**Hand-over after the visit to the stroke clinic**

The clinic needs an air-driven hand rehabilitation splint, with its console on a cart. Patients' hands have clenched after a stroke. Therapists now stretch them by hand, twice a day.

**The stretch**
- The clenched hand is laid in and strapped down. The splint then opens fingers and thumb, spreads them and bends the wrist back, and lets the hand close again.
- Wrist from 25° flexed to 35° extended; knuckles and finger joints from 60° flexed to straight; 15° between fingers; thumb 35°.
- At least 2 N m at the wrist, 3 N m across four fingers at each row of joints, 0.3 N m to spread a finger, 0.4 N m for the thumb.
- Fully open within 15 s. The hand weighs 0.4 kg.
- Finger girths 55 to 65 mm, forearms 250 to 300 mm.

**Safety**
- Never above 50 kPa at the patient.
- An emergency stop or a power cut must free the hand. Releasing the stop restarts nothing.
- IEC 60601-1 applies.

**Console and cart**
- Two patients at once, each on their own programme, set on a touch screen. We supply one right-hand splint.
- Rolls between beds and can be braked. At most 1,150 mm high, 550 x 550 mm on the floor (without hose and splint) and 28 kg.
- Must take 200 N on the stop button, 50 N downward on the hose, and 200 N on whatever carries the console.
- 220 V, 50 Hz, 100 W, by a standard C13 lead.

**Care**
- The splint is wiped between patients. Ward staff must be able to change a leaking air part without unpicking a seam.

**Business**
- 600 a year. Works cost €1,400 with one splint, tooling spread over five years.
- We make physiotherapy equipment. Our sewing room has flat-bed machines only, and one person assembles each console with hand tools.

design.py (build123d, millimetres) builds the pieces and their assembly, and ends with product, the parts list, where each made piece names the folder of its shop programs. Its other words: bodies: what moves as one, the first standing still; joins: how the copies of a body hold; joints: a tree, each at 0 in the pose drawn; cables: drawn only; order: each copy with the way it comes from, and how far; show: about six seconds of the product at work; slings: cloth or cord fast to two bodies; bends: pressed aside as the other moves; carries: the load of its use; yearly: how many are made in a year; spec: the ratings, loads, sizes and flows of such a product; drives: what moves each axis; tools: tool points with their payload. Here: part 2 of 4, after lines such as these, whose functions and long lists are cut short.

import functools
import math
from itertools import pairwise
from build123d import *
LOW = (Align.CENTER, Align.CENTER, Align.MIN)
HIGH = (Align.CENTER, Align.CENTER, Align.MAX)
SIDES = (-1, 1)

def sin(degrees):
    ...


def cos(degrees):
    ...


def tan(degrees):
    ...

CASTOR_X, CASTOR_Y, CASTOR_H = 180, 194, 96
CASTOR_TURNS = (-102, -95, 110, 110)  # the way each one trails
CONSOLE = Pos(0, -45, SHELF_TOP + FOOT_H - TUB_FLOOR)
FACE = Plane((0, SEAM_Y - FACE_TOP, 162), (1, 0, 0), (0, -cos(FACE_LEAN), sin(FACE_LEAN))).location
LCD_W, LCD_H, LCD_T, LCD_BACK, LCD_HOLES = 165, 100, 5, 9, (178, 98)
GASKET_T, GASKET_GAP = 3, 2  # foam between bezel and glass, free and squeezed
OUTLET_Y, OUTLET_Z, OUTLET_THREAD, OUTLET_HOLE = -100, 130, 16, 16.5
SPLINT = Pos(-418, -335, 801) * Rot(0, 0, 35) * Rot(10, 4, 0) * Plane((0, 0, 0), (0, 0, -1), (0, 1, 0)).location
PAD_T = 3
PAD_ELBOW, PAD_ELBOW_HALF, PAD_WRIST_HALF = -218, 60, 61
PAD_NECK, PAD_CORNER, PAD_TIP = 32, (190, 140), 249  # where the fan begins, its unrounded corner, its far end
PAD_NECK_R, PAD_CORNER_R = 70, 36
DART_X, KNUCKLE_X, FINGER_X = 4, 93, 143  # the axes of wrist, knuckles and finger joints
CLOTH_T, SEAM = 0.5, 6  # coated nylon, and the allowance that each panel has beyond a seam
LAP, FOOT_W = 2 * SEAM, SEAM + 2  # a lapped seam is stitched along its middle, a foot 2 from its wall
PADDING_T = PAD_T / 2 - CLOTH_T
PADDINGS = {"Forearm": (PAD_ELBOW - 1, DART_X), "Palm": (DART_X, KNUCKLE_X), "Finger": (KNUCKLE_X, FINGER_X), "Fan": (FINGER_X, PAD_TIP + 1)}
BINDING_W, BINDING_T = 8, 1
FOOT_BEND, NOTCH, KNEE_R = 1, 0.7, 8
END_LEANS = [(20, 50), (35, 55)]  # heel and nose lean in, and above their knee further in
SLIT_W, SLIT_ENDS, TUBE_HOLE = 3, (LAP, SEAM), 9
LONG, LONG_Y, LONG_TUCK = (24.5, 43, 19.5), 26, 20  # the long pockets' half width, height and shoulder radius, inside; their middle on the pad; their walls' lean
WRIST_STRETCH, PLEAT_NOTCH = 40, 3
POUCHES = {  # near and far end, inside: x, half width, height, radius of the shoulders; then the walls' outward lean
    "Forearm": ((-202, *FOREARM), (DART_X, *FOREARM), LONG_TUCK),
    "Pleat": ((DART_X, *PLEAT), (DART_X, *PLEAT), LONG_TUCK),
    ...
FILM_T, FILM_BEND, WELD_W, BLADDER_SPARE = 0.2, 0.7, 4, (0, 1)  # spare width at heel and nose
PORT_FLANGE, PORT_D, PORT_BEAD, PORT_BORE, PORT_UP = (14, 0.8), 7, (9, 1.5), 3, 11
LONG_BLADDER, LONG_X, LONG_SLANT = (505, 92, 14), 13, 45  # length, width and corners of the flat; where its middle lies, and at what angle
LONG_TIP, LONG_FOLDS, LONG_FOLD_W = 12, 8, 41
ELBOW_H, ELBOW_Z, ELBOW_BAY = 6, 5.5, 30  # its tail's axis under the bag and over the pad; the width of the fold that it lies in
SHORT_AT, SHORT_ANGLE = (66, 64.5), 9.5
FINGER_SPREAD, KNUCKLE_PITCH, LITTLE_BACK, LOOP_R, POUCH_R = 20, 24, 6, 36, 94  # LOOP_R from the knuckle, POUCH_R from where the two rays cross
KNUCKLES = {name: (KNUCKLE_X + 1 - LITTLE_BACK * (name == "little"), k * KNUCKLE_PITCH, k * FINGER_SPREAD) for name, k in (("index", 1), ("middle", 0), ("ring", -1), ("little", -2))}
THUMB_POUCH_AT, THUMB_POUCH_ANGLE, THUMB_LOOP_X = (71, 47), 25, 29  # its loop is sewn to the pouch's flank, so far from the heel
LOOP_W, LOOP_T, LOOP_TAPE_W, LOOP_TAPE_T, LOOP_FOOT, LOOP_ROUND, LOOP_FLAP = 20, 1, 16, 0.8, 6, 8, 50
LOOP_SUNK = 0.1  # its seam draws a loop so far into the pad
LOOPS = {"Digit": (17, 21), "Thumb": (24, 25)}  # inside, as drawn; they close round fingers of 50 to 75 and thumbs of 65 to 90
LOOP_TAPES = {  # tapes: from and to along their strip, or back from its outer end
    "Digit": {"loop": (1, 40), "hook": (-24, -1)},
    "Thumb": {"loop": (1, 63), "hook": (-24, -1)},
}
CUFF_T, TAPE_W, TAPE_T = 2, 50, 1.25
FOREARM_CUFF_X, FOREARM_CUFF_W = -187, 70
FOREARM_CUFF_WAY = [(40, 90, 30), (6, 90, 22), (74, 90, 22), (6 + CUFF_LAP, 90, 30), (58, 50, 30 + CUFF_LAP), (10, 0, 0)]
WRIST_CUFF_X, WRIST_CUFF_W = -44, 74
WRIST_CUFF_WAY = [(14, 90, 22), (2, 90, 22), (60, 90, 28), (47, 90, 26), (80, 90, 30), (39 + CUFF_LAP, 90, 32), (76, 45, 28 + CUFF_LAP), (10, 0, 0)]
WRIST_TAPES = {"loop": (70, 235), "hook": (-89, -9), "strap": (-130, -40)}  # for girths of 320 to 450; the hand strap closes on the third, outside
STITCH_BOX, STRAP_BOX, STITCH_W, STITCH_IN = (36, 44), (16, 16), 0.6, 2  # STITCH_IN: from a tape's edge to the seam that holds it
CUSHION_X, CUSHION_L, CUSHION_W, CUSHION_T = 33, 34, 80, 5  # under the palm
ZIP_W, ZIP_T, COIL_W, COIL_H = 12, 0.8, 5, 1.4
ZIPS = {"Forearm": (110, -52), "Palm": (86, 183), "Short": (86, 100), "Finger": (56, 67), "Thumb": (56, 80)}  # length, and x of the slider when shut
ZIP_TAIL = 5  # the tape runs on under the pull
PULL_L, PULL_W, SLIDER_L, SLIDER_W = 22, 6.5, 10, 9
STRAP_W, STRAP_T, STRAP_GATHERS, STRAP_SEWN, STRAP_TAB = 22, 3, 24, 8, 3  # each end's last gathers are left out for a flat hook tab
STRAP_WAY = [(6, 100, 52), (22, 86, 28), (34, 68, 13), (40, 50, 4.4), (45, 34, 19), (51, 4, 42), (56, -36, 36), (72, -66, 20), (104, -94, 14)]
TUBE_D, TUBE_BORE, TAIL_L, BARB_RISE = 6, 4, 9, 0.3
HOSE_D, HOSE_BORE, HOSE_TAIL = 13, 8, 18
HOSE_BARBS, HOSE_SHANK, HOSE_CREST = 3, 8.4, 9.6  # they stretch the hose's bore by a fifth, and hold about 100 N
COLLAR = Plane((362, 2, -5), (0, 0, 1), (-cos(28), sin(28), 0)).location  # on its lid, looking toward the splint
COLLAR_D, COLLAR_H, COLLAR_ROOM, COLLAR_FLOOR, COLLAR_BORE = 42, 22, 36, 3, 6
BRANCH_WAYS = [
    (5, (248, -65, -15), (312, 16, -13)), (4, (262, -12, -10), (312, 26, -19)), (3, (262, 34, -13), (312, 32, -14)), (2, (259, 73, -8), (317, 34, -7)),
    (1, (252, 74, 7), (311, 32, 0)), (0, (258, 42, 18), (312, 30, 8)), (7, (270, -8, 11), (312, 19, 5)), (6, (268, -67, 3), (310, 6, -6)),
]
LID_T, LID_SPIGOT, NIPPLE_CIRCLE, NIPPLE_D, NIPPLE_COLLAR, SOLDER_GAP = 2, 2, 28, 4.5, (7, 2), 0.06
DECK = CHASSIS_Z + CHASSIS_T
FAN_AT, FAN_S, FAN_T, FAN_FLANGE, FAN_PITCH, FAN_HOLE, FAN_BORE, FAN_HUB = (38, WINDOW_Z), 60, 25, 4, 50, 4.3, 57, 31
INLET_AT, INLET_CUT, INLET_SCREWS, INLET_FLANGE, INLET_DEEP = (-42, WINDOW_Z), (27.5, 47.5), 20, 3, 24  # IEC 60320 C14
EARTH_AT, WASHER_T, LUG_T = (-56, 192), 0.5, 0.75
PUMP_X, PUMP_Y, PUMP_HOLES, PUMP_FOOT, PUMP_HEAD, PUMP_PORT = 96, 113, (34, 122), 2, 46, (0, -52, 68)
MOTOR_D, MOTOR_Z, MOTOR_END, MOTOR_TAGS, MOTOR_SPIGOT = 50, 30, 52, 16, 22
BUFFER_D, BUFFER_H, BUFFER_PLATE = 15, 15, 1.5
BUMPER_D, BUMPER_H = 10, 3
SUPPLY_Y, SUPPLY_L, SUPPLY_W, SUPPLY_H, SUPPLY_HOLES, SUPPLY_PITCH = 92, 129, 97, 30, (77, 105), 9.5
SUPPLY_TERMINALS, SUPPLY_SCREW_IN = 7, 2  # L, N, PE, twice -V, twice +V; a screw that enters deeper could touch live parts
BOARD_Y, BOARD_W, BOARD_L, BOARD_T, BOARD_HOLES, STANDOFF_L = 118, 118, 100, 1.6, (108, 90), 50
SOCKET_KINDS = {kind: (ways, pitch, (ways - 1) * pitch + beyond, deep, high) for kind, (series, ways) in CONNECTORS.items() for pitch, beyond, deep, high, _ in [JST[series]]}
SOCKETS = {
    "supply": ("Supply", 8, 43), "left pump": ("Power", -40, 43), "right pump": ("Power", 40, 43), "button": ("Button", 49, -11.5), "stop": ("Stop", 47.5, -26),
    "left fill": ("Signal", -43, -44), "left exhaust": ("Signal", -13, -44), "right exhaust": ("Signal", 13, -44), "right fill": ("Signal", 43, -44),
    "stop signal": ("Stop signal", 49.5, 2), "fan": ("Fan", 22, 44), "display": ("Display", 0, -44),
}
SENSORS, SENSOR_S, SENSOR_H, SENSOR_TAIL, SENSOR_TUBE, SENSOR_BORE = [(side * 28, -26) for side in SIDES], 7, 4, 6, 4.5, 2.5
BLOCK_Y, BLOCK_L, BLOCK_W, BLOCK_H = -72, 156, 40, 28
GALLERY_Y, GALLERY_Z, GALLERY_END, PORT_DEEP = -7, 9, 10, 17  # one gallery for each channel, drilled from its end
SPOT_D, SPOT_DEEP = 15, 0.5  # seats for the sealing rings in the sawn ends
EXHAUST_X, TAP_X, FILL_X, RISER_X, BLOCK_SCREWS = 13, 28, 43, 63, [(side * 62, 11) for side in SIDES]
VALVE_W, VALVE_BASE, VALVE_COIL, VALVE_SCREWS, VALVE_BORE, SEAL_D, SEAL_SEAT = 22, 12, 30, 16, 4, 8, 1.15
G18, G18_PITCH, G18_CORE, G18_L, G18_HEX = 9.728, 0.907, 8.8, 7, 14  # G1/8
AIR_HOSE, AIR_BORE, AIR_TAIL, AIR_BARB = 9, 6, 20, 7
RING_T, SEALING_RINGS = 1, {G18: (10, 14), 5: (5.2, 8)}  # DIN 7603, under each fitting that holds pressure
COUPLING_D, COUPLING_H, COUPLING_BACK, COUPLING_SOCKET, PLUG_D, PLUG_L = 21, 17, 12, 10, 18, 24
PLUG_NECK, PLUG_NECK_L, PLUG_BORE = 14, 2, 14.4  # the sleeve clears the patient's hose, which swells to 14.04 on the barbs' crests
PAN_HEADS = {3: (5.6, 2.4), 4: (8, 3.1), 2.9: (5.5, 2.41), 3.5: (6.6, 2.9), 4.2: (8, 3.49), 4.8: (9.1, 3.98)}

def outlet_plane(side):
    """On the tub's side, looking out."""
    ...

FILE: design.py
# ---- Bought pieces

def hexagon(flats, height):
    with BuildPart() as prism:
        with BuildSketch():
            RegularPolygon(flats / 2, 6, major_radius=False)
        extrude(amount=height)
    return prism.part


def nut(thread, flats, height):
    with BuildPart() as ring:
        add(hexagon(flats, height))
        Hole(thread / 2)
    return ring.part


def tail(bore, length, rise=BARB_RISE):
    """A barbed tail for hose of that bore, from z = 0 up."""
    with BuildPart() as barb:
        Cylinder(bore / 2, length / 2, align=LOW)
        with Locations((0, 0, length / 2)):
            Cone(bore / 2 + rise, bore / 2 - BARB_RISE, length / 2, align=LOW)
    return barb.part


def air_tail():
    return tail(AIR_BORE, AIR_TAIL, (AIR_BARB - AIR_BORE) / 2)


def washer(bore, outside, thick):
    with BuildPart() as ring:
        Cylinder(outside / 2, thick, align=LOW)
        Hole(bore / 2)
    return ring.part


def make_hose_tie():
    with BuildPart() as tie:
        add(washer(AIR_HOSE, AIR_HOSE + 2, 2.5))
        with Locations((AIR_HOSE / 2 + 0.3, 0, 2.5 / 2)):
            Box(3.6, 5, 4.7, align=(Align.MIN, Align.CENTER, Align.CENTER))
    return tie.part


def pan_screw(d, length):
    """ISO 7045, or a tapping screw with its point."""
    head, high = PAN_HEADS[d]
    point = 0.8 * d * (d != round(d))
    with BuildPart() as screw:
        Cylinder(head / 2, high, align=LOW)
        fillet(screw.edges().sort_by(Axis.Z)[-1], high / 2)
        with Locations((0, 0, high)):
            with PolarLocations(0, 2, angular_range=180):
                Box(head / 2, d / 5, high, mode=Mode.SUBTRACT)
        Cylinder(d / 2, length - point, align=HIGH)
        if point:
            with Locations((0, 0, point - length)):
                Cone(d / 10, d / 2, point, align=HIGH)
    return screw.part


def countersunk_screw(d, length):
    with BuildPart() as screw:
        Cone(d / 2, 1.12 * d, 0.62 * d, align=HIGH)
        Cylinder(d / 2, length, align=HIGH)
        add(Pos(0, 0, -0.4 * d) * hexagon(d * 2 / 3, d), mode=Mode.SUBTRACT)
    return screw.part


def make_base_screw():
    with BuildPart() as screw:
        Cylinder(13 / 2, 8, align=LOW)
        Cylinder(8 / 2, 30, align=HIGH)
        add(Pos(0, 0, 4) * hexagon(6, 4), mode=Mode.SUBTRACT)
    return screw.part


def make_clinch_nut():
    with BuildPart() as clinch:
        Cylinder(6.3 / 2, 1.5, align=LOW)
        Cylinder(4.2 / 2, 0.9, align=HIGH)
        Hole(3 / 2)
    return clinch.part


def make_bumper():
    with BuildPart() as bumper:
        Cone(0.42 * BUMPER_D, BUMPER_D / 2, BUMPER_H, align=HIGH)
    return bumper.part


def make_earth_stud():
    with BuildPart() as stud:
        Cylinder(4 / 2, 12, align=LOW)
    return stud.part


def make_toothed_washer():
    with BuildPart() as washer:
        with BuildSketch():
            Circle(8 / 2)
            Circle(4.3 / 2, mode=Mode.SUBTRACT)
            with PolarLocations(8 / 2, 11):
                Rectangle(2, 0.4, mode=Mode.SUBTRACT)
        extrude(amount=WASHER_T)
    return washer.part


def make_ring_terminal():
    with BuildPart() as terminal:
        with BuildSketch():
            Circle(4)
            Rectangle(9, 2.8, align=(Align.MIN, Align.CENTER))
            Circle(4.3 / 2, mode=Mode.SUBTRACT)
        extrude(amount=LUG_T)
        with Locations(Plane.YZ.offset(7) * Pos(0, 2.2)):
            Cylinder(2.1, 10, align=LOW)
    return terminal.part


def make_standoff():
    with BuildPart() as standoff:
        add(hexagon(5.5, STANDOFF_L))
        with Locations((0, 0, 0), (0, 0, STANDOFF_L)):
            Hole(3 / 2, 8)
    return standoff.part


def make_valve_seal():
    with BuildPart() as seal:
        Torus((5 + 1.5) / 2, 1.5 / 2)
    return seal.part


def make_buffer_plate():
    with BuildPart() as cap:
        Cylinder(BUFFER_D / 2 - 0.3, BUFFER_PLATE, align=LOW)
        Cylinder(3.1, 6, align=LOW)
        Cylinder(4 / 2, 5, align=LOW, mode=Mode.SUBTRACT)
    return cap.part


def make_buffer_rubber():
    with BuildPart() as rubber:
        with Locations((0, 0, BUFFER_PLATE)):
            Cylinder(BUFFER_D / 2, BUFFER_H - 2 * BUFFER_PLATE, align=LOW)
        with Locations((0, 0, 0), (0, 0, BUFFER_H)):
            Hole(3.1, 6)
    return rubber.part


INTAKE = Plane((0, PUMP_PORT[1] + PUMP_HEAD, PUMP_PORT[2]), z_dir=(0, 1, 0)).location


def make_pump():
    """Foot, crankcase and diaphragm head; the motor stands behind it."""
    _, front, port = PUMP_PORT
    with BuildPart() as pump:
        with Locations((0, front + PUMP_HEAD / 2, PUMP_FOOT)):
            Box(54, PUMP_HEAD, port - 8 - PUMP_FOOT, align=LOW)
            Box(50, PUMP_HEAD, port + 8 - PUMP_FOOT, align=LOW)
        fillet(pump.edges().filter_by(Axis.Z), 1.9)
        with Locations((0, front + PUMP_HEAD / 2, port + 8)):
            Cylinder(16, 2, align=LOW)
            with GridLocations(38, 34, 2, 2):
                Cylinder(3, 2.4, align=LOW)
        with BuildSketch():
            RectangleRounded(PUMP_HOLES[0] + 16, PUMP_HOLES[1] + 14, 6)
            with GridLocations(*PUMP_HOLES, 2, 2):
                Circle(4.5 / 2, mode=Mode.SUBTRACT)
        extrude(amount=PUMP_FOOT)
        with Locations(Plane(PUMP_PORT, z_dir=(0, -1, 0))):
            add(air_tail())
            Hole(4 / 2, AIR_TAIL)
        with Locations(INTAKE):
            Hole(G18 / 2, G18_L + 2)
        with Locations(Pos(0, 0, MOTOR_Z - port) * INTAKE):
            Hole(MOTOR_SPIGOT / 2, G18_L)
    return pump.part


def make_pump_motor():
    with BuildPart() as motor:
        with Locations(Plane((0, MOTOR_END, MOTOR_Z), (1, 0, 0), (0, 1, 0))):
            Cylinder(MOTOR_D / 2, MOTOR_END - PUMP_PORT[1] - PUMP_HEAD, align=HIGH)
            fillet(motor.edges().sort_by(Axis.Y)[-1], 2)
            Cylinder(7, 3, align=LOW)
            Cylinder(MOTOR_SPIGOT / 2, MOTOR_END - PUMP_PORT[1] - PUMP_HEAD + G18_L, align=HIGH)
            with Locations(*[(side * MOTOR_TAGS / 2, -14) for side in SIDES]):
                Box(0.6, 4.8, 7, align=LOW)
    return motor.part


def make_pump_filter():
    with BuildPart() as cartridge:
        add(fitting(6))
        with Locations((0, 0, 6)):
            Cylinder(12, 30, align=LOW)
        with Locations((0, 0, 36)):
            with PolarLocations(7, 6):
                Hole(1.5, 3)
    return cartridge.part


def make_valve():
    """Direct-acting 2/2 valve for a manifold: base, coil and two tags."""
    with BuildPart() as valve:
        Box(VALVE_W, BLOCK_W, VALVE_BASE, align=LOW)
        Box(VALVE_W, 24, VALVE_BASE + VALVE_COIL, align=LOW)
        fillet(valve.edges().filter_by(Axis.Z), 2)
        with Locations((0, 0, VALVE_BASE + VALVE_COIL)):
            add(hexagon(10, 4))
            with Locations(*[(side * 4, 9) for side in SIDES]):
                Box(2.8, 0.6, 6, align=LOW)
        with Locations(*[(0, side * VALVE_SCREWS) for side in SIDES]):
            Hole(3.3 / 2)
        with Locations(*[(0, side * GALLERY_Y) for side in SIDES]):
            Hole(VALVE_BORE / 2, VALVE_BASE - 4)
    return valve.part


def fitting(high, barb=None, waterway=4, thread=G18, length=G18_L, flats=G18_HEX):
    """A hexagon on a male thread, with or without a hose tail above."""
    with BuildPart() as body:
        add(hexagon(flats, high))
        Cylinder(thread / 2, length, align=HIGH)
        if barb:
            add(Pos(0, 0, high) * barb)
            Hole(waterway / 2)
    return body.part


def make_hose_barb():
    return fitting(5, air_tail())


def make_sensor_barb():
    return fitting(4, tail(SENSOR_BORE, SENSOR_TAIL), 1.2, 5, 6, 8)


def make_check_valve():
    return fitting(16, air_tail())


def make_silencer():
    with BuildPart() as silencer:
        add(fitting(4))
        with Locations((0, 0, 4)):
            Cone(5.5, 4, 15, align=LOW)
        Hole(5 / 2, 10)
    return silencer.part


def make_relief_valve():
    with BuildPart() as relief:
        add(fitting(8))
        Cylinder(6.5, 26, align=LOW)
        with Locations(Plane.XZ * Pos(0, 13)):
            Hole(1.5)
        Hole(5 / 2, G18_L)
    return relief.part


def make_coupling():
    """Bulkhead socket with a thumb latch; it shuts when the plug is out."""
    with BuildPart() as socket:
        Cylinder(COUPLING_D / 2, COUPLING_H, align=LOW)
        chamfer(socket.edges().sort_by(Axis.Z)[-1], 0.8)
        add(hexagon(COUPLING_D + 1, 4))
        with Locations((0, 0, COUPLING_H / 2 - 1)):
            Torus(COUPLING_D / 2, 1, mode=Mode.SUBTRACT)
        with Locations((0, COUPLING_D / 2, COUPLING_H - 4)):
            Box(9, 5, 7)
        Cylinder(OUTLET_THREAD / 2, COUPLING_BACK, align=HIGH)
        add(Pos(0, 0, -COUPLING_BACK) * Rot(180, 0, 0) * air_tail())
        with Locations((0, 0, COUPLING_H)):
            CounterBoreHole(4 / 2, COUPLING_SOCKET / 2, COUPLING_H - 4)
    return socket.part


def make_hose_plug():
    """Its origin is the coupling's face; a sleeve covers the hose's end."""
    with BuildPart() as plug:
        with Locations((0, 0, PLUG_L)):
            Cylinder(PLUG_D / 2, PLUG_L - PLUG_NECK_L, align=HIGH)
            Hole(PLUG_BORE / 2, HOSE_TAIL)
        chamfer(plug.edges().group_by(Axis.Z)[-1] + plug.edges().group_by(Axis.Z)[0], 0.6)
        Cylinder(PLUG_NECK / 2, PLUG_NECK_L, align=LOW)
        add(Pos(0, 0, PLUG_L - HOSE_TAIL) * Rot(180, 0, 0) * turned([(0, -HOSE_TAIL), *barbs(0), (0, 0)]))
        Cylinder(COUPLING_SOCKET / 2 - 0.02, COUPLING_H - 4, align=HIGH)
        Hole(5 / 2)
    return plug.part


def terminal_x(k):
    return SUPPLY_W / 2 - 3 - (SUPPLY_TERMINALS - k - 0.5) * SUPPLY_PITCH


def make_supply():
    """Enclosed supply; its terminals face the rear."""
    step = 17
    with BuildPart() as supply:
        with Locations((0, -step / 2)):
            Box(SUPPLY_W, SUPPLY_L - step, SUPPLY_H, align=LOW)
        Box(SUPPLY_W, SUPPLY_L, 1.5, align=LOW)
        with Locations((terminal_x(SUPPLY_TERMINALS // 2), (SUPPLY_L - step) / 2 - 1)):
            Box(SUPPLY_TERMINALS * SUPPLY_PITCH, step - 2, SUPPLY_H - 13, align=LOW)
            with GridLocations(SUPPLY_PITCH, 0, SUPPLY_TERMINALS + 1, 1):
                Box(1.5, step - 2, SUPPLY_H - 5, align=LOW)
            with GridLocations(SUPPLY_PITCH, 0, SUPPLY_TERMINALS, 1):
                Cylinder(3.3, SUPPLY_H - 10.5, align=LOW)
        with Locations((0, -step / 2, SUPPLY_H)):
            with GridLocations(11, 11, 8, 9):
                Hole(3, 1)
        with GridLocations(*SUPPLY_HOLES, 2, 2):
            Cylinder(4, 2 * SUPPLY_SCREW_IN, align=LOW)
            Hole(3 / 2, 2 * SUPPLY_SCREW_IN)
    return supply.part


def make_terminal_cover():
    with BuildPart() as cover:
        with Locations((terminal_x(SUPPLY_TERMINALS // 2), SUPPLY_L / 2, SUPPLY_H - 5)):
            Box(SUPPLY_TERMINALS * SUPPLY_PITCH + 1.5, 17, 1.2, align=(Align.CENTER, Align.MAX, Align.MIN))
    return cover.part


def make_fan_frame():
    with BuildPart() as frame:
        with BuildSketch():
            RectangleRounded(FAN_S, FAN_S, 4)
            Circle(FAN_BORE / 2, mode=Mode.SUBTRACT)
            with GridLocations(FAN_PITCH, FAN_PITCH, 2, 2):
                Circle(FAN_HOLE / 2, mode=Mode.SUBTRACT)
        extrude(amount=FAN_T)
        with Locations((0, 0, FAN_FLANGE)):  # open corners between the flanges
            add(washer(FAN_S - 0.6, 2 * FAN_S, FAN_T - 2 * FAN_FLANGE), mode=Mode.SUBTRACT)
        Cylinder(FAN_HUB / 2, 3, align=LOW)
        with PolarLocations(0, 2, angular_range=180):
            Box(FAN_S, 3, 3, align=LOW)
    return frame.part


def make_fan_rotor():
    with BuildPart() as rotor:
        with Locations((0, 0, FAN_T / 2 + 1.5)):
            with PolarLocations(FAN_BORE / 2 - 9.5, 7):
                Box(14, 19, 1.2, rotation=(55, 0, 0))
            Cylinder(FAN_HUB / 2, FAN_T - 3)
    return rotor.part


def make_inlet():
    """C14 inlet below, fuse drawer and the well of the mains switch above."""
    wide, high = INLET_CUT
    with BuildPart() as inlet:
        with BuildSketch():
            RectangleRounded(wide + 3.5, high + 4, 2)
            SlotCenterToCenter(2 * INLET_SCREWS, 10)
        extrude(amount=INLET_FLANGE)
        with BuildSketch():
            RectangleRounded(wide - 0.4, high - 0.4, 2.3)
        extrude(amount=-INLET_DEEP)
        with BuildSketch(Plane.XY.offset(INLET_FLANGE)):
            with Locations((0, -13.5)):
                Polygon((-12.3, -8.3), (12.3, -8.3), (12.3, 3.3), (7.3, 8.3), (-7.3, 8.3), (-12.3, 3.3), align=None)
        extrude(amount=-16.5, mode=Mode.SUBTRACT)
        with Locations((-7, -15.5), (7, -15.5), (0, -11.5)):
            Box(2, 4, 16, align=HIGH)
        with Locations((0, -11.5, -INLET_DEEP), (-5, 14, -INLET_DEEP), (5, 14, -INLET_DEEP)):
            Box(0.8, 4.8, 8, align=HIGH)
        with Locations((0, 14, INLET_FLANGE)):
            Box(19.2, 13, 6, mode=Mode.SUBTRACT)
        with BuildSketch(Plane.XY.offset(INLET_FLANGE)):
            Rectangle(24, 8)
            Rectangle(23, 7, mode=Mode.SUBTRACT)
        extrude(amount=-1.5, mode=Mode.SUBTRACT)
        with Locations(*[(side * INLET_SCREWS, 0, INLET_FLANGE) for side in SIDES]):
            CounterSinkHole(3.4 / 2, 6.72 / 2, counter_sink_angle=90)
    return inlet.part


def make_rocker():
    with BuildPart() as rocker:
        with BuildSketch(Plane.XZ.offset(-14)):
            Polygon((-9, 0), (9, 0), (9, INLET_FLANGE + 3), (0, INLET_FLANGE + 1), (-9, INLET_FLANGE + 0.5), align=None)
        extrude(amount=6.3, both=True)
    return rocker.part


def make_stop_body():
    with BuildPart() as body:
        Cylinder(28 / 2, 13, align=LOW)
        fillet(body.edges().sort_by(Axis.Z)[-1], 1.2)
        Cylinder(22 / 2, 13, align=HIGH)
        with Locations((0, 0, 13)):
            Hole(9, 6)
    return body.part


def make_stop_head():
    with BuildPart() as head:
        with BuildSketch(Plane.XZ):
            with BuildLine():
                Polyline((0, 27), (0, 7), (8.9, 7), (8.9, 16), (18.5, 16), (20, 17.5), (20, 21))
                Spline((20, 21), (15, 25.3), (0, 27), tangents=((0, 1), (-1, 0)))
            make_face()
        revolve(axis=Axis.Z)
    return head.part


def make_stop_contacts():
    """One opening and one closing block on the body's end."""
    with BuildPart() as contacts:
        with Locations((0, 0, -13)):
            Box(29, 29, 6, align=HIGH)
            with GridLocations(10, 0, 2, 1):
                Box(9.7, 34, 26, align=HIGH)
        with Locations((0, 0, -39)):
            with GridLocations(10, 24, 2, 2):
                Hole(3, 2)
    return contacts.part


def make_button_body():
    with BuildPart() as body:
        Cylinder(25 / 2, 2.2, align=LOW)
        chamfer(body.edges().sort_by(Axis.Z)[-1], 0.8)
        Cylinder(22 / 2, 16, align=HIGH)
        Cylinder(20 / 2, 30, align=HIGH)
        with Locations(*[(side * 5.5, 0, -30) for side in SIDES]):
            Box(0.5, 2.8, 7, align=HIGH)
        with Locations((0, 0, 2.2)):
            CounterBoreHole(16 / 2, 19.4 / 2, 0.6, 4.7)
        with Locations((0, 0, -2.5)):
            Cylinder(18.2 / 2, 1, align=LOW, mode=Mode.SUBTRACT)  # room for the cap's rim
    return body.part


def make_button_cap():
    with BuildPart() as cap:
        Cylinder(16 / 2, 5)
        fillet(cap.edges().sort_by(Axis.Z)[-1], 0.4)
        with Locations((0, 0, -2.5)):
            Cylinder(18 / 2, 1, align=LOW)
    return cap.part


def make_screen():
    with BuildPart() as screen:
        with Locations((0, 0, -GASKET_GAP)):
            Box(LCD_W, LCD_H, LCD_T, align=HIGH)
    return screen.part


def make_screen_board():
    with BuildPart() as board:
        with BuildSketch(Plane.XY.offset(-LCD_BACK)):
            RectangleRounded(LCD_HOLES[0] + 8, LCD_HOLES[1] + 8, 3)
            with GridLocations(*LCD_HOLES, 2, 2):
                Circle(3.2 / 2, mode=Mode.SUBTRACT)
        extrude(amount=-BOARD_T)
        with Locations((0, 0, -LCD_BACK)):
            Box(LCD_W - 10, LCD_H - 10, LCD_BACK - LCD_T - GASKET_GAP, align=LOW)
        with Locations((0, 0, -LCD_BACK - BOARD_T)):
            Box(20, 20, 1.6, align=HIGH)  # its processor
            with Locations((0, -LCD_H / 2 + 8)):
                Box(*SOCKET_KINDS["Display"][2:], align=HIGH)
    return board.part


def socket(kind):
    _, _, wide, deep, high = SOCKET_KINDS[kind]
    with BuildPart() as shroud:
        Box(wide, deep, high, align=LOW)
        with Locations((0, 0, 2)):
            Box(wide - 1.6, deep - 1.6, high, align=LOW, mode=Mode.SUBTRACT)
            with Locations((0, -deep / 2)):
                Box(1.5, 2, high, align=LOW, mode=Mode.SUBTRACT)  # keyway
    return shroud.part


def plug(kind):
    ways, pitch, wide, deep, high = SOCKET_KINDS[kind]
    with BuildPart() as housing:
        with Locations((0, 0, 2)):
            Box(wide - 1.7, deep - 1.7, high + 1, align=LOW)
            with Locations((0, 1 - deep / 2)):
                Box(1.3, 2, high + 1, align=LOW)
        with Locations((0, 0, high + 3)):
            with GridLocations(pitch, 0, ways, 1):
                Hole(pitch / 3, 3)
    return housing.part


def make_sensor():
    with BuildPart() as sensor:
        Box(SENSOR_S, SENSOR_S, SENSOR_H, align=LOW)
        with Locations((0, 0, SENSOR_H)):
            add(tail(SENSOR_BORE, SENSOR_TAIL))
        with Locations((0, 0, SENSOR_H + SENSOR_TAIL)):
            Hole(1.2 / 2, SENSOR_TAIL)
    return sensor.part


def hose(start, end, d, bore, between=(), straight=(AIR_TAIL, AIR_TAIL)):
    """A hose from one tail's root to another's, each given as a place whose z looks along the tail."""
    a, b = start * Pos(0, 0, straight[0]), end * Pos(0, 0, straight[1])
    with BuildPart() as tube:
        with BuildLine() as path:
            Line(start.position, a.position)
            Spline(a.position, *between, b.position, tangents=(start.z_axis.direction, -end.z_axis.direction))
            Line(b.position, end.position)
        with BuildSketch(Plane(start)):
            Circle(d / 2)
            Circle(bore / 2, mode=Mode.SUBTRACT)
        sweep(path=path.wire())
    return tube.part


BLOCK = Pos(0, BLOCK_Y, DECK)
BOARD = Pos(0, BOARD_Y, DECK + STANDOFF_L)
ON_RING = Pos(0, 0, RING_T)


def rear_port(x):
    return BLOCK * Pos(x, BLOCK_W / 2, GALLERY_Z) * Rot(-90, 0, 0)


def end_port(side):
    return BLOCK * Pos(side * (BLOCK_L / 2 - SPOT_DEEP), GALLERY_Y, GALLERY_Z) * Rot(0, side * 90, 0) * Rot(0, 0, 30)


def riser(side):
    return BLOCK * Pos(side * RISER_X, GALLERY_Y, BLOCK_H)


def pump_place(side):
    return Pos(side * PUMP_X, PUMP_Y, DECK + BUFFER_H)


def pump_hose_ends(side):
    return pump_place(side) * Pos(PUMP_PORT) * Rot(90, 0, 0), rear_port(side * FILL_X) * ON_RING * Pos(0, 0, 16)


def outlet_hose_ends(side):
    return riser(side) * ON_RING * Pos(0, 0, 5), outlet_plane(side).location * Pos(0, 0, -COUPLING_BACK) * Rot(180, 0, 0)


def sensor_tube(side):
    x, y = SENSORS[side > 0]
    end = BOARD * Pos(x, y, BOARD_T + SENSOR_H)
    over = [(x, 5, DECK + 38), (x, BOARD_Y + y - 32, end.position.Z + 38)]
    return hose(rear_port(side * TAP_X) * ON_RING * Pos(0, 0, 4), end, SENSOR_TUBE, SENSOR_BORE, over, (SENSOR_TAIL, SENSOR_TAIL))


# ---- Splint

@functools.cache
def pad_outline():
    """Forearm tongue and fan."""
    corner_x, corner_y = PAD_CORNER
    with BuildSketch() as outline:
        with BuildLine():
            Polyline((corner_x, corner_y), (PAD_NECK, PAD_WRIST_HALF), (PAD_ELBOW, PAD_ELBOW_HALF), (PAD_ELBOW, -PAD_ELBOW_HALF), (PAD_NECK, -PAD_WRIST_HALF), (corner_x, -corner_y))
            ThreePointArc((corner_x, -corner_y), (PAD_TIP, 0), (corner_x, corner_y))
        make_face()
        for x, radius in ((corner_x, PAD_CORNER_R), (PAD_NECK, PAD_NECK_R), (PAD_ELBOW, BINDING_W + 2)):
            fillet(outline.vertices().filter_by_position(Axis.X, x - 0.1, x + 0.1), radius)
    return outline.sketch


def make_pad_layer():
    with BuildPart() as layer:
        extrude(Pos(0, 0, PADDING_T) * pad_outline(), CLOTH_T)
    return layer.part


def padding(kind):
    start, end = PADDINGS[kind]
    with BuildPart() as panel:
        with BuildSketch():
            add(pad_outline())
            with Locations((start, 0)):
                Rectangle(end - start, 4 * PAD_CORNER[1], align=(Align.MIN, Align.CENTER), mode=Mode.INTERSECT)
        extrude(amount=PADDING_T)
    return panel.part


def make_forearm_padding():
    return padding("Forearm")


def make_palm_padding():
    return padding("Palm")


def make_finger_padding():
    return padding("Finger")


def make_fan_padding():
    return padding("Fan")


def make_pad_binding():
    """Tape folded over the edge of both layers."""
    with BuildPart() as binding:
        with BuildSketch():
            offset(pad_outline(), BINDING_T)
            offset(pad_outline(), BINDING_T - BINDING_W, mode=Mode.SUBTRACT)
        extrude(amount=PAD_T / 2 + BINDING_T, both=True)
        extrude(pad_outline(), PAD_T / 2, both=True, mode=Mode.SUBTRACT)
        with Locations((PAD_ELBOW, 0, PAD_T / 2)):  # under the forearm cuff and the thumb's loop it is stitched flat
            Box(3 * BINDING_W, FOREARM_CUFF_WAY[2][0] + 20, BINDING_T, align=LOW, mode=Mode.SUBTRACT)
        with Locations(THUMB_LOOP):
            Box(LOOP_W + 1, 2 * LOOPS["Thumb"][0], BINDING_T, align=LOW, mode=Mode.SUBTRACT)
        for kind, places in (("Short", SHORTS), ("Finger", FINGERS[-1:]), ("Thumb", [THUMB])):  # and it takes in the feet that reach it
            add([at * panel for at in places for panel in (arch_panel(kind), end_panel(kind, HEEL), end_panel(kind, NOSE))], mode=Mode.SUBTRACT)
    return binding.part


HEEL, NOSE = 0, 1
LOWER, UPPER = -1, 1  # a bladder's sheets lie under and over the face where they meet


def section_at(kind, x):
    """Half width, height and shoulder radius of a pouch's inside."""
    near, far, _ = POUCHES[kind]
    return [u + (v - u) * (x - near[0]) / (far[0] - near[0] or 1) for u, v in zip(near[1:], far[1:])]


def section_corners(kind, x, chords, inset=0, lift=0):
    """Half a section, so far inside the cloth: the wall's foot, so far over the pad, and points round the shoulder."""
    (half, high, radius), tuck = section_at(kind, x), POUCHES[kind][2]
    turns = [(90 + tuck) * k / chords - tuck for k in range(chords + 1)]
    shoulder = [Vector(x, half - radius, high - radius) + Vector(0, cos(turn), sin(turn)) * (radius - inset) for turn in turns]
    return [shoulder[0] - Vector(0, tan(tuck), 1) * (shoulder[0].Z - lift), *shoulder]


def across(corner):
    return Vector(corner.X, -corner.Y, corner.Z)


def both_halves(corners):
    return [*corners, *[across(corner) for corner in corners[::-1]]]

def end_corners(kind, end, inset, lift):
    """Half the rim of a heel or nose, from its foot to the crown; the way into the pouch at each corner; and which corner is its knee."""
    (x, *_, radius), way, leans = POUCHES[kind][end], 1 - 2 * end, END_LEANS[end]
    chords = 1 + min(int(radius // SEAM), 2)
    knee, corners, runs = 1 + chords // 2, [], []
    through = Vector(x + way * inset / cos(leans[0]), 0, 0)
    for k, (near, far) in enumerate(zip(*[section_corners(kind, at, chords, inset, lift) for at in (x, x + way)])):
        inward = Vector(way * cos(leans[k > knee]), 0, -sin(leans[k > knee]))
        runs.append((far - near).normalized())
        corners.append(near + runs[k] * (through - near).dot(inward) / runs[k].dot(inward))
        through = corners[k] if k == knee else through
    return corners, runs, knee


def side_view(kind):
    """All that lies between an arch's ends. At the pleat each layer has its allowance beyond the seam."""
    lines, knees = [], []
    for end, way in ((HEEL, 1), (NOSE, -1)):
        if POUCHES[kind][end][0] == DART_X:
            lean = WRIST_STRETCH / 4
            lines.append([Vector(DART_X, 0, -PAD_T / 2) + Vector(-way * sin(lean), 0, cos(lean)) * up - Vector(way * SEAM / cos(lean), 0, 0) for up in (0, 2 * LONG[1])])
        else:
            corners, _, knee = end_corners(kind, end, 0, 0)
            knees.append(corners[knee])
            lines.append([corners[0] * 1.1 - corners[knee] * 0.1, corners[knee], corners[-1] * 1.1 - corners[knee] * 0.1])
    with BuildPart() as prism:
        with BuildSketch(Plane.XZ) as outline:
            Polygon(*[(corner.X, corner.Z) for corner in lines[NOSE] + lines[HEEL][::-1]], align=None)
            for corner in knees:
                fillet(outline.vertices().sort_by_distance((corner.X, corner.Z, 0))[0], KNEE_R)
        extrude(amount=2 * LONG[0], both=True)
    return prism.part


def arch_ends(kind):
    """A little beyond each end."""
    return [x + way * (2 * LAP if x == DART_X else 1) for (x, *_), way in zip(POUCHES[kind][:2], (-1, 1))]


def arch_section(kind, x):
    """From the edge of one foot, over the crown, to the edge of the other."""
    foot, *shoulder = section_corners(kind, x, 2)
    radius, tuck = FOOT_BEND + CLOTH_T, POUCHES[kind][2]
    centre = foot + Vector(0, radius * tan(45 + tuck / 2), radius)
    bend = [centre - Vector(0, sin(turn), cos(turn)) * radius for turn in (0, 45, 90 + tuck)]
    with BuildLine() as section:
        Line(foot + (0, FOOT_W, 0), bend[0])
        ThreePointArc(*bend)
        Line(bend[-1], shoulder[0])
        ThreePointArc(*shoulder)
        mirror(about=Plane.XZ)
        Line(shoulder[-1], across(shoulder[-1]))
    return section.wire()


@functools.cache
def arch_skin(kind):
    """The inside of a pouch's arch."""
    with BuildPart() as openings:
        if kind in ZIPS:
            with BuildSketch(Plane(zip_place(kind))):
                with Locations(((SLIT_ENDS[0] - SLIT_ENDS[1] - ZIPS[kind][0]) / 2, 0)):
                    SlotOverall(ZIPS[kind][0] - sum(SLIT_ENDS), SLIT_W)
            extrude(amount=4 * CLOTH_T, both=True)
        if kind in ("Forearm", "Palm"):  # notched over the pleat's feet
            with Locations((DART_X, 0)):
                Box(LAP + PLEAT_NOTCH, 4 * LONG[0], 2 * PLEAT_NOTCH)
    within = side_view(kind) - openings.solids() if openings.solids() else side_view(kind)
    arch = Shell.make_loft([arch_section(kind, x) for x in arch_ends(kind)], ruled=True)
    return Shell([piece for face in arch.faces() for kept in [face & within] if kept for piece in kept.faces()])


@functools.cache
def arch_panel(kind):
    skin = arch_skin(kind)
    with BuildPart() as arch:
        add(Solid.thicken(skin, math.copysign(CLOTH_T, skin.faces().sort_by(Axis.Z)[-1].normal_at().Z)))
    return arch.part


def creased(facets):
    """A panel's facets are (corners, the earlier facet on which it hangs by its first two corners, radius of that fold), all wound the same way.
    Gives their planes, their faces cut back for the folds, and the folds as (plane at the fold's start, angle, setback, from and to along it)."""
    planes = [Plane(a, b - a, (b - a).cross(c - a)) for (a, b, c, *_), *_ in facets]
    faces, starts = [Face(Wire.make_polygon(corners)) for corners, *_ in facets], []
    for k, (_, on, radius) in enumerate(facets[1:], 1):
        before, after = Plane(planes[k].origin, planes[k].x_dir, planes[on].z_dir), planes[k]
        angle = math.degrees(math.atan2(after.y_dir.dot(before.z_dir), after.y_dir.dot(before.y_dir)))
        setback = radius * tan(abs(angle) / 2)
        cuts = [Plane(after.origin + way * setback, after.x_dir, way) for way in (-before.y_dir, after.y_dir)]
        faces[on], faces[k] = (face.split(cut).face() for face, cut in zip((faces[on], faces[k]), cuts))
        starts.append((Plane(cuts[0].origin, before.x_dir, before.z_dir), angle, setback, zip((on, k), cuts)))
    folds = []
    for *start, sides in starts:
        spans = [sorted(spot.X for corner in faces[k].vertices() for spot in [cut.to_local_coords(Vector(corner))] if abs(spot.Z) < 1e-4) for k, cut in sides]
        folds.append((*start, (max(span[0] for span in spans), min(span[-1] for span in spans))))
    return planes, faces, folds


def folded(facets, thickness, holes=()):
    """Cloth on one side of such facets. holes: (place, diameter)."""
    planes, faces, folds = creased(facets)
    with BuildPart() as cloth:
        for plane, face in zip(planes, faces):
            extrude(face, abs(thickness), plane.z_dir * math.copysign(1, thickness))
        for (start, angle, _, (near, far)), (*_, radius) in zip(folds, facets[1:]):
            with BuildSketch(Plane(start.origin, start.x_dir, -start.y_dir)):
                with Locations(((near + far) / 2, thickness / 2)):
                    Rectangle(far - near, abs(thickness))
            turn = math.copysign(1, angle)
            revolve(axis=Axis(start.origin + start.z_dir * turn * radius, start.x_dir * turn), revolution_arc=abs(angle))
        for place, d in holes:
            with Locations(place):
                Cylinder(d / 2, 2 * (CLOTH_T + PORT_FLANGE[1] + 1), mode=Mode.SUBTRACT)
    return cloth.part


def end_face(corners, knee, on, radius, number):
    """An end's two facets, below and above its knee; number is the first one's place among the panel's facets."""
    return [([across(corners[0]), *both_halves(corners[:knee + 1])[:-1]], on, radius), ([across(corners[knee]), *both_halves(corners[knee:])[:-1]], number, KNEE_R)]


def wound(facets, end):
    """The facets of a nose are wound the other way round."""
    return [([across(corner) for corner in corners] if end == NOSE else corners, *rest) for corners, *rest in facets]


def end_facets(kind, end):
    """The outside of a heel or nose: its face, its foot, and a tab of the allowance on each side of its rim."""
    corners, runs, knee = end_corners(kind, end, 0, CLOTH_T)
    rim, runs, radius = both_halves(corners), both_halves(runs), FOOT_BEND + CLOTH_T
    outward = Vector(2 * end - 1, 0, 0) * FOOT_W
    facets = [*end_face(corners, knee, None, 0, 0), ([rim[0], rim[-1], rim[-1] + outward, rim[0] + outward], 0, FOOT_BEND)]
    for k, (a, b) in enumerate(pairwise(rim)):
        slant = sin((b - a).get_angle(runs[k]))
        notch, reach = (b - a).normalized() * NOTCH / slant, (LAP + radius) / slant
        tab = [b - notch, a + notch, a + notch + runs[k] * reach, b - notch + runs[k + 1] * reach]
        facets.append((tab, int(knee <= k < len(rim) - 1 - knee), radius))
    return wound(facets, end)


def nose_place(kind, high):
    """On the outside of a nose, so high over the pad."""
    return Pos(POUCHES[kind][NOSE][0] - high * tan(END_LEANS[NOSE][0]), 0, high) * Rot(0, 90 - END_LEANS[NOSE][0], 0)


def end_holes(kind, end):
    return [(nose_place(kind, ELBOW_Z), TUBE_HOLE) if kind == "Palm" else (nose_place(kind, PORT_UP), PORT_D)] * (end == NOSE)


@functools.cache
def end_panel(kind, end):
    return folded(end_facets(kind, end), CLOTH_T, end_holes(kind, end))


def girth(kind, x):
    rim = both_halves(section_corners(kind, x, 8))
    return sum((b - a).length for a, b in pairwise(rim + rim[:1]))


def wedge_facets(kind):
    """The face where the sheets of a wedge bladder meet: its floor, its two sides and its tongue."""
    inset = CLOTH_T + PORT_FLANGE[1] + FILM_T
    ((heel, *_), *_), (tongue, _, knee) = (end_corners(kind, end, inset, FILM_T) for end in (HEEL, NOSE))
    run, feet, tops = (tongue[0] - heel).normalized(), [], []
    heel -= run * PORT_FLANGE[1]  # only the nose leaves room for a flange
    for foot, way, (lean, _), spare in zip((heel, tongue[0]), (1, -1), END_LEANS, BLADDER_SPARE):
        high = girth(kind, foot.X) / 4 + WELD_W + spare - foot.Y
        feet.append(foot + run * way * inset)
        tops.append(feet[-1] + run * way * high * tan(lean) + (0, 0, high))
    side = [*feet, *tops[::-1]]
    return [(both_halves([tongue[0], heel]), None, 0), (side, 0, FILM_BEND), ([across(side[k]) for k in (1, 0, 3, 2)], 0, FILM_BEND), *wound(end_face(tongue, knee, 0, FILM_BEND, 3), NOSE)]


def port_place(kind):
    """On the outside of a bladder's lower sheet."""
    if kind == "Palm":
        return Pos(LONG_X + long_port()[1], 0, ELBOW_Z + ELBOW_H) * Rot(180, 0, 0)
    return nose_place(kind, PORT_UP) * Pos(0, 0, -CLOTH_T - PORT_FLANGE[1])


def wedge_holes(kind, sheet):
    return [(port_place(kind), PORT_D)] * (sheet == LOWER)


def wedge_sheet(kind, sheet):
    return folded(wedge_facets(kind), sheet * FILM_T, wedge_holes(kind, sheet))


def long_way():
    """A long bladder's folds, seen along its pocket: one corner lies on the pad, the next fold spans the elbow."""
    riser = ELBOW_Z + ELBOW_H - 4 * FILM_BEND
    way = [(LONG_TIP, 180, FILM_BEND), (ELBOW_BAY, -90, -FILM_BEND), (riser, -90, -FILM_BEND), ((ELBOW_BAY + LONG_FOLD_W) / 2, 180, FILM_BEND)]
    return way + [(LONG_FOLD_W, side * 180, side * FILM_BEND) for k in range(1, LONG_FOLDS) for side in [(-1) ** k]] + [(LONG_FOLD_W, 0, 0)]


def long_middle():
    """How far along that way the middle of the sheet lies."""
    length, width, radius = LONG_BLADDER
    return (length / 2 - radius) * sin(LONG_SLANT) + (width / 2 - radius) * cos(LONG_SLANT) + radius


def long_port():
    """On the sheet's centre line, where that crosses the middle of the pocket."""
    along = sum(edge.length for edge in walk(long_way()[:3], 0)) + ELBOW_BAY / 2
    return along, (long_middle() - along) / tan(LONG_SLANT)


def long_flat(sheet):
    """A long bladder's sheet before it is folded: x runs along the way, y along the pocket."""
    with BuildSketch() as flat:
        with Locations((long_middle(), 0)):
            RectangleRounded(*LONG_BLADDER, rotation=LONG_SLANT - 90)
        if sheet == LOWER:
            with Locations(long_port()):
                Circle(PORT_D / 2, mode=Mode.SUBTRACT)
    return flat.sketch.face()


def long_sheet(sheet):
    """That sheet, stretch by stretch along the way; z runs along the pocket."""
    flat, along, reach = long_flat(sheet), 0, LONG_BLADDER[0]
    with BuildPart() as film:
        for middle, inner, outer in zip(*[walk(long_way(), (side - sheet) * FILM_T / 2) for side in (0, -1, 1)]):
            share = (Pos(-along, 0) * flat & Pos(middle.length / 2, 0) * Face.make_rect(middle.length, 2 * reach)).face()
            along += middle.length
            if middle.geom_type == GeomType.LINE:
                extrude(Plane(middle @ 0, middle % 0, (middle % 0).cross(Vector(0, 0, 1))) * share, FILM_T / 2, both=True)
            else:
                start, end = ([corner.Y for corner in share.vertices().group_by(Axis.X)[k].sort_by(Axis.Y)] for k in (0, -1))
                rims = [(inner, 0), (outer, 0), (outer, -1), (inner, -1)]
                add(Solid.make_loft([Wire.make_polygon([edge @ t + (0, 0, start[k] + (end[k] - start[k]) * t) for edge, k in rims]) for t in (step / 8 for step in range(9))]))
    return film.part


def make_forearm_pocket():
    return arch_panel("Forearm")


def make_pleat():
    return arch_panel("Pleat")


def make_palm_pocket():
    return arch_panel("Palm")


def make_short_pocket():
    return arch_panel("Short")


def make_finger_pouch():
    return arch_panel("Finger")


def make_thumb_pouch():
    return arch_panel("Thumb")


def make_forearm_heel():
    return end_panel("Forearm", HEEL)


def make_short_heel():
    return end_panel("Short", HEEL)


def make_finger_heel():
    return end_panel("Finger", HEEL)


def make_thumb_heel():
    return end_panel("Thumb", HEEL)


def make_palm_nose():
    return end_panel("Palm", NOSE)


def make_short_nose():
    return end_panel("Short", NOSE)


def make_finger_nose():
    return end_panel("Finger", NOSE)


def make_thumb_nose():
    return end_panel("Thumb", NOSE)


def make_long_film():
    return long_sheet(LOWER)


def make_short_film():
    return wedge_sheet("Short", LOWER)


def make_finger_film():
    return wedge_sheet("Finger", LOWER)


def make_thumb_film():
    return wedge_sheet("Thumb", LOWER)


def make_long_bladder():
    return long_sheet(UPPER)


def make_short_bladder():
    return wedge_sheet("Short", UPPER)


def make_finger_bladder():
    return wedge_sheet("Finger", UPPER)


def make_thumb_bladder():
    return wedge_sheet("Thumb", UPPER)


def make_bladder_port():
    """A nipple on a flange, which is welded round the hole in the bladder; a rim centres it there. The nose lies between flange and bead. Its tail takes 6 x 4 tube."""
    (flange, thick), (bead, high) = PORT_FLANGE, PORT_BEAD
    with BuildPart() as port:
        Cylinder(flange / 2, thick, align=LOW)
        Cylinder(PORT_D / 2, FILM_T, align=HIGH)
        Cylinder(PORT_D / 2, thick + CLOTH_T, align=LOW)
        with Locations((0, 0, thick + CLOTH_T)):
            Cone(bead / 2, TUBE_D / 2, high, align=LOW)
        add(Pos(0, 0, thick + CLOTH_T + high) * tail(TUBE_BORE, TAIL_L))
        Hole(PORT_BORE / 2 - 0.2)
    return port.part


def make_elbow_port():
    """An elbow that swivels on the same flange."""
    with BuildPart() as port:
        Cylinder(PORT_FLANGE[0] / 2, PORT_FLANGE[1], align=LOW)
        Cylinder(PORT_D / 2, ELBOW_H + PORT_D / 2, align=LOW)
        fillet(port.edges().sort_by(Axis.Z)[-1], 1)
        Cylinder(PORT_D / 2, FILM_T, align=HIGH)
        with Locations(Plane.YZ * Pos(0, ELBOW_H)):
            Cylinder(TUBE_BORE / 2 + 0.5, PORT_D / 2, align=LOW)
            add(Pos(0, 0, PORT_D / 2) * tail(TUBE_BORE, TAIL_L))
            Cylinder(PORT_BORE / 2 - 0.2, 2 * TAIL_L, align=LOW, mode=Mode.SUBTRACT)
        with Locations((0, 0, ELBOW_H + PORT_BORE / 2)):
            Cylinder(PORT_BORE / 2, 2 * ELBOW_H, align=HIGH, mode=Mode.SUBTRACT)
    return port.part


def zip_place(kind):
    """On the pouch's ridge, at the zip's shut end."""
    length, x = ZIPS[kind]
    near, far = (Vector(u, 0, section_at(kind, u)[1]) for u in (x - length, x))
    along = (far - near).normalized()
    return Plane(far, along, along.cross(Vector(0, 1, 0))).offset(CLOTH_T).location


def zip_chain(length):
    """The closed coils, which overhang their seam; the slider's locking pin stands in the gap near their end."""
    with BuildPart() as chain:
        with Locations((-3, 0, ZIP_T)):
            Box(length, COIL_W - 2, COIL_H, align=(Align.MAX, Align.CENTER, Align.MIN))
        with Locations((-3, 0, ZIP_T + COIL_H)):
            Box(length, COIL_W, COIL_H / 2, align=(Align.MAX, Align.CENTER, Align.MAX))
        with Locations((-7, 0, ZIP_T + COIL_H)):
            Box(1, COIL_W - 3, COIL_H, mode=Mode.SUBTRACT)
    return chain.part


def zip_tape(kind):
    """Tape and coil; the origin is the end where the slider stands when it is shut."""
    with BuildPart() as tape:
        with Locations((ZIP_TAIL, 0)):
            Box(ZIPS[kind][0] + ZIP_TAIL, ZIP_W, ZIP_T, align=(Align.MAX, Align.CENTER, Align.MIN))
        add(zip_chain(ZIPS[kind][0] - 6))
    return tape.part


def make_zip_slider():
    with BuildPart() as slider:
        with BuildSketch(Plane.XY.offset(ZIP_T)):
            with Locations((-SLIDER_L / 2, 0)):
                RectangleRounded(SLIDER_L, SLIDER_W, 3)
        extrude(amount=COIL_H + 1.6)
        add(zip_chain(SLIDER_L), mode=Mode.SUBTRACT)
        with Locations((-SLIDER_L / 2, 0, ZIP_T + COIL_H + 1.6)):
            Box(7, 2.4, 2.4, align=LOW)  # the bridge that carries the pull
        with BuildSketch(Plane.XY.offset(ZIP_T + COIL_H + 1.7)):
            with Locations((PULL_L / 2 - 3, 0)):
                RectangleRounded(PULL_L, PULL_W, 1)
                with Locations((2, 0)):
                    SlotOverall(PULL_L - 9, 2.2, mode=Mode.SUBTRACT)
        extrude(amount=1.4)
    return slider.part


def walk(way, out):
    """Edges of a strip's face, out from its inside. way: (straight, left turn, inside radius) in turn."""
    at, heading, edges = Vector(0, -out), 0, []
    for straight, turn, radius in way:
        edges.append(Edge.make_line(at, at := at + Vector(cos(heading), sin(heading)) * straight))
        if turn:
            centre = at + Vector(-sin(heading), cos(heading)) * (radius + out)
            middle, end = (centre + Vector(sin(heading + t), -cos(heading + t)) * (radius + out) for t in (turn / 2, turn))
            edges.append(Edge.make_three_point_arc(at, middle, end))
            at, heading = end, heading + turn
    return edges


def band(way, inner, outer, width):
    """A strip that is bent along a way, about z."""
    inside, outside = walk(way, inner), walk(way, outer)
    ends = [Edge.make_line(inside[0] @ 0, outside[0] @ 0), Edge.make_line(inside[-1] @ 1, outside[-1] @ 1)]
    with BuildPart() as strip:
        extrude(Face(Wire(inside + outside + ends)), width / 2, both=True)
    return strip.part


def cuff_binding(way, width, sewn):
    """Tape folded over both long edges and the free end; on the leg that is sewn to the pad, the pad takes its place below."""
    leg, end = walk(way, CUFF_T)[2 * sewn], walk(way, CUFF_T / 2)[-1]
    with BuildPart() as binding:
        with Locations(*[(0, 0, side * (width / 2 + BINDING_T - BINDING_W / 2)) for side in SIDES]):
            add(band(way, -BINDING_T, CUFF_T + BINDING_T, BINDING_W))
        with Locations(Plane(end @ 1 + (end % 1) * BINDING_T, end % 1, (0, 0, 1))):
            Box(BINDING_W, CUFF_T + 2 * BINDING_T, width + 2 * BINDING_T, align=(Align.MAX, Align.CENTER, Align.CENTER))
        add(band(way, 0, CUFF_T, width), mode=Mode.SUBTRACT)
        with Locations(Plane(leg @ 0.5, leg % 0.5, (0, 0, 1))):
            Box(leg.length + 20, 2 * BINDING_T, 2 * width, align=(Align.CENTER, Align.MAX, Align.CENTER), mode=Mode.SUBTRACT)
    return binding.part


def tape(way, span, out, thick, width):
    """Hook or loop tape along a strip, whose middle lies so far out from the strip's inside."""
    inside = Wire(walk(way, 0))
    path = inside.trim(*(along % inside.length / inside.length for along in span))
    with BuildPart() as strip:
        with BuildSketch(Plane(path @ 0, (0, 0, 1), path % 0)):
            with Locations((0, out)):
                Rectangle(width, thick)
        sweep(path=path)
    return strip.part


def loop_way(kind):
    """Up the inner end, over the digit, along the pad, and over the inner end again."""
    (wide, high), lap = LOOPS[kind], LOOP_T + 2 * LOOP_TAPE_T
    side, top = high - LOOP_ROUND - LOOP_FOOT, wide - 2 * LOOP_ROUND
    return [(side, 90, LOOP_ROUND - lap), (top, 90, LOOP_ROUND), (side, 90, LOOP_FOOT), (wide - 2 * LOOP_FOOT, 90, LOOP_FOOT), (side + lap, 90, LOOP_ROUND), (top, LOOP_FLAP, LOOP_ROUND + lap), (2, 0, 0)]


def make_digit_loop():
    return band(loop_way("Digit"), 0, LOOP_T, LOOP_W)


def make_thumb_loop():
    return band(loop_way("Thumb"), 0, LOOP_T, LOOP_W)


def loop_tape(kind, side):
    return tape(loop_way(kind), LOOP_TAPES[kind][side], LOOP_TAPE_T / 2 + (LOOP_T if side == "loop" else -LOOP_TAPE_T), LOOP_TAPE_T, LOOP_TAPE_W)


def stitched_round(way, span, out, width):
    """A seam round a rectangle on the outside of a strip."""
    start, end = span
    with BuildPart() as seam:
        add(tape(way, span, out + STITCH_W / 4, STITCH_W / 2, width))
        add(tape(way, (start + STITCH_W, end - STITCH_W), out, 2 * STITCH_W, width - 2 * STITCH_W), mode=Mode.SUBTRACT)
    return seam.part


def loop_stitching(kind):
    """It holds the hook tape under the loop's flap."""
    start, end = LOOP_TAPES[kind]["hook"]
    return stitched_round(loop_way(kind), (start + STITCH_IN, end - STITCH_IN), LOOP_T, LOOP_TAPE_W - 2 * STITCH_IN)


def make_wrist_stitching():
    """Round the end of the hook tape, beyond the strap's loop tape."""
    return stitched_round(WRIST_CUFF_WAY, (WRIST_TAPES["strap"][1] + STITCH_IN, WRIST_TAPES["hook"][1] - STITCH_IN), CUFF_T, TAPE_W - 2 * STITCH_IN)


def make_forearm_cuff():
    return band(FOREARM_CUFF_WAY, 0, CUFF_T, FOREARM_CUFF_W)


def make_wrist_cuff():
    return band(WRIST_CUFF_WAY, 0, CUFF_T, WRIST_CUFF_W)


def cuff_tape(way, spans, side):
    return tape(way, spans[side], TAPE_T / 2 + (-TAPE_T if side == "hook" else CUFF_T), TAPE_T, TAPE_W)


def box_and_cross(long, wide):
    with BuildSketch() as seam:
        Rectangle(long, wide)
        Rectangle(long - 2 * STITCH_W, wide - 2 * STITCH_W, mode=Mode.SUBTRACT)
        for side in SIDES:
            Rectangle(math.hypot(long, wide) - 2 * STITCH_W, STITCH_W, side * math.degrees(math.atan2(wide, long)))
    return seam.sketch


def make_stitching():
    """The box and cross that hold the hook tape on the forearm cuff's flap."""
    with BuildPart() as seam:
        extrude(box_and_cross(*STITCH_BOX), STITCH_W / 2)
    return seam.part


def make_palm_cushion():
    with BuildPart() as cushion:
        with BuildSketch():
            RectangleRounded(CUSHION_L, CUSHION_W, 8)
        extrude(amount=CUSHION_T)
    return cushion.part


def make_hand_strap():
    """Elastic in a gathered sleeve: sewn on beside the thumb, and drawn open. Its ends go round the thumb and over the back of the hand, and close on the wrist cuff."""
    way = Edge.make_spline(STRAP_WAY)
    count = 2 * STRAP_GATHERS
    with BuildPart() as strap:
        for k in range(count + 1):
            ahead, puff = way % (k / count), k % 2 * (2 * STRAP_TAB < k < count - 2 * STRAP_TAB and (way @ (k / count)).Z > 3 * STRAP_T)
            with BuildSketch(Plane(way @ (k / count), Vector(0, 0, 1).cross(ahead), ahead)):
                RectangleRounded(STRAP_W + 2 * puff, STRAP_T + 3 * puff, STRAP_T * 0.4 + 1.5 * puff)
        loft(ruled=True)
        for share in (STRAP_TAB / count, 1 - STRAP_TAB / count):  # each tab is stitched through in a box and cross
            ahead = way % share
            extrude(Plane(way @ share, ahead, ahead.cross(Vector(0, 0, 1).cross(ahead))) * box_and_cross(*STRAP_BOX), STRAP_T / 2 + STITCH_W, both=True)
        with Locations(HAND_SIDE * Pos(STRAP_WAY[3][:2]) * Rot(0, 0, 18)):
            Box(STRAP_W - 2, STRAP_SEWN, STRAP_T, align=LOW)  # where it is stitched flat
    return strap.part


def barbs(root):
    """The outside of a tail for the patient's hose, from its tip up to its root: a cone and a land for each barb."""
    pitch, tip = HOSE_TAIL / HOSE_BARBS, root - HOSE_TAIL
    teeth = [(d / 2, tip + (k + share) * pitch) for k in range(HOSE_BARBS) for d, share in ((HOSE_CREST, 0.5), (HOSE_SHANK, 0.5), (HOSE_SHANK, 1))]
    return [(HOSE_BORE / 2 - BARB_RISE, tip), *teeth]


def collar_profile():
    radius, room, foot = COLLAR_D / 2, COLLAR_ROOM / 2, -COLLAR_H
    return [(COLLAR_BORE / 2, foot - HOSE_TAIL), *barbs(foot), (radius - 1, foot), (radius, foot + 1),
            (radius, -LID_T), (room + 0.4, -LID_T), (room, -LID_T - 0.4), (room, foot + COLLAR_FLOOR), (COLLAR_BORE / 2, foot + COLLAR_FLOOR)]


def lid_profile():
    radius, spigot, foot = COLLAR_D / 2, COLLAR_ROOM / 2 - SOLDER_GAP / 2, -LID_T - LID_SPIGOT
    return [(0, foot), (spigot - 0.4, foot), (spigot, foot + 0.4), (spigot, -LID_T), (radius, -LID_T), (radius, -0.5), (radius - 0.5, 0), (0, 0)]


def nipple_profile():
    (collar, high), shank, barb = NIPPLE_COLLAR, NIPPLE_D / 2 - SOLDER_GAP / 2, TUBE_BORE / 2
    foot, tip = -LID_T - LID_SPIGOT, high + TAIL_L
    return [(PORT_BORE / 2, foot), (shank - 0.3, foot), (shank, foot + 0.3), (shank, 0), (collar / 2, 0), (collar / 2, high), (barb, high), (barb, high + TAIL_L / 2 - 1),
            (barb + BARB_RISE, high + TAIL_L / 2), (barb - BARB_RISE / 2, tip), (PORT_BORE / 2, tip)]


def turned(profile):
    with BuildPart() as piece:
        with BuildSketch(Plane.XZ):
            Polygon(*profile, align=None)
        revolve(axis=Axis.Z)
    return piece.part


def make_collar():
    """The cup that shares the air among the branch tubes; its tail takes the hose. The origin is the top of its lid."""
    return turned(collar_profile())


def make_collar_lid():
    with BuildPart() as lid:
        add(turned(lid_profile()))
        with PolarLocations(NIPPLE_CIRCLE / 2, 8):
            Hole(NIPPLE_D / 2)
    return lid.part


def make_nipple():
    return turned(nipple_profile())


# Places in the splint's frame
HAND_SIDE = Pos(0, 0, PAD_T / 2)
UNDERSIDE = Rot(180, 0, 0) * HAND_SIDE


def on_ray(x, y, angle, radius):
    return HAND_SIDE * Pos(x, y) * Rot(0, 0, angle) * Pos(radius, 0)


def pouch_between(left, right):
    """Midway between two fingers' rays."""
    (x, y, angle), (u, v, other) = left, right
    back = ((y - v) * cos(other) - (x - u) * sin(other)) / sin(angle - other)
    return on_ray(x - back * cos(angle), y - back * sin(angle), (angle + other) / 2, POUCH_R)


def thumb_loop_place():
    """Against the outer flank of the thumb's pouch."""
    (_, near, *_), (length, far, *_), _ = POUCHES["Thumb"]
    flank = Pos(0, near + CLOTH_T) * Rot(0, 0, math.degrees(math.atan2(far - near, length)))
    return THUMB * flank * Pos(THUMB_LOOP_X, LOOPS["Thumb"][0] / 2 + LOOP_T)


LONGS = [UNDERSIDE * Pos(0, -side * LONG_Y) for side in SIDES]
LONG_LAY = Plane((LONG_X, ELBOW_BAY / 2 - LONG_TIP, FILM_T), (0, 1, 0), (1, 0, 0)).location
SHORTS = [UNDERSIDE * Pos(SHORT_AT[0], -side * SHORT_AT[1]) * Rot(0, 0, -side * SHORT_ANGLE) for side in SIDES]
FINGERS = [pouch_between(*pair) for pair in pairwise(KNUCKLES.values())]
THUMB = HAND_SIDE * Pos(THUMB_POUCH_AT) * Rot(0, 0, THUMB_POUCH_ANGLE)
THUMB_LOOP = thumb_loop_place()
POUCH_PLACES = {"Forearm": LONGS, "Palm": LONGS, "Short": SHORTS, "Finger": FINGERS, "Thumb": [THUMB]}
PORTED = [("Short", 1), ("Palm", 1), ("Palm", 2), ("Short", 2), ("Thumb", 1), ("Finger", 1), ("Finger", 2), ("Finger", 3)]  # the pouch that each branch goes into


def bladder_ports(elbows=(False, True)):
    return [POUCH_PLACES[kind][k - 1] * port_place(kind) for kind, k in PORTED if (kind == "Palm") in elbows]


def nipple_places():
    return [COLLAR * at for at in PolarLocations(NIPPLE_CIRCLE / 2, 8).local_locations]


def branch_tube(k):
    """From an elbow it runs straight along the pad and out through the nose."""
    nipple, *between = BRANCH_WAYS[k]
    if PORTED[k][0] == "Palm":
        root, straight = Pos(PORT_D / 2, 0, ELBOW_H) * Rot(0, 90, 0), POUCHES["Palm"][NOSE][0] - port_place("Palm").position.X + FOOT_W
    else:
        root, straight = Pos(0, 0, PORT_FLANGE[1] + CLOTH_T + PORT_BEAD[1]), TAIL_L
    return hose(bladder_ports()[k] * root, nipple_places()[nipple] * Pos(0, 0, NIPPLE_COLLAR[1]), TUBE_D, TUBE_BORE, between, (straight, TAIL_L))


# ---- Where the copies stand

def sockets_of(kind):
    return [CONSOLE * BOARD * Pos(x, y, BOARD_T) for name, x, y in SOCKETS.values() if name == kind]


def loop_at(place, kind):
    """A loop stands on the middle of its leg along the pad."""
    sole = walk(loop_way(kind), LOOP_T)[6]
    return SPLINT * place * Plane((0, 0, -LOOP_SUNK), (0, 0, 1), (-1, 0, 0)).location * Pos(-(sole @ 0.5))


FLIP = Rot(180, 0, 0)
CASTOR_FEET = [(a * CASTOR_X, b * CASTOR_Y) for b in SIDES for a in SIDES]
CASTORS = [Pos(at) * Rot(0, 0, turn) for at, turn in zip(CASTOR_FEET, CASTOR_TURNS)]
FRONT = CONSOLE * FACE
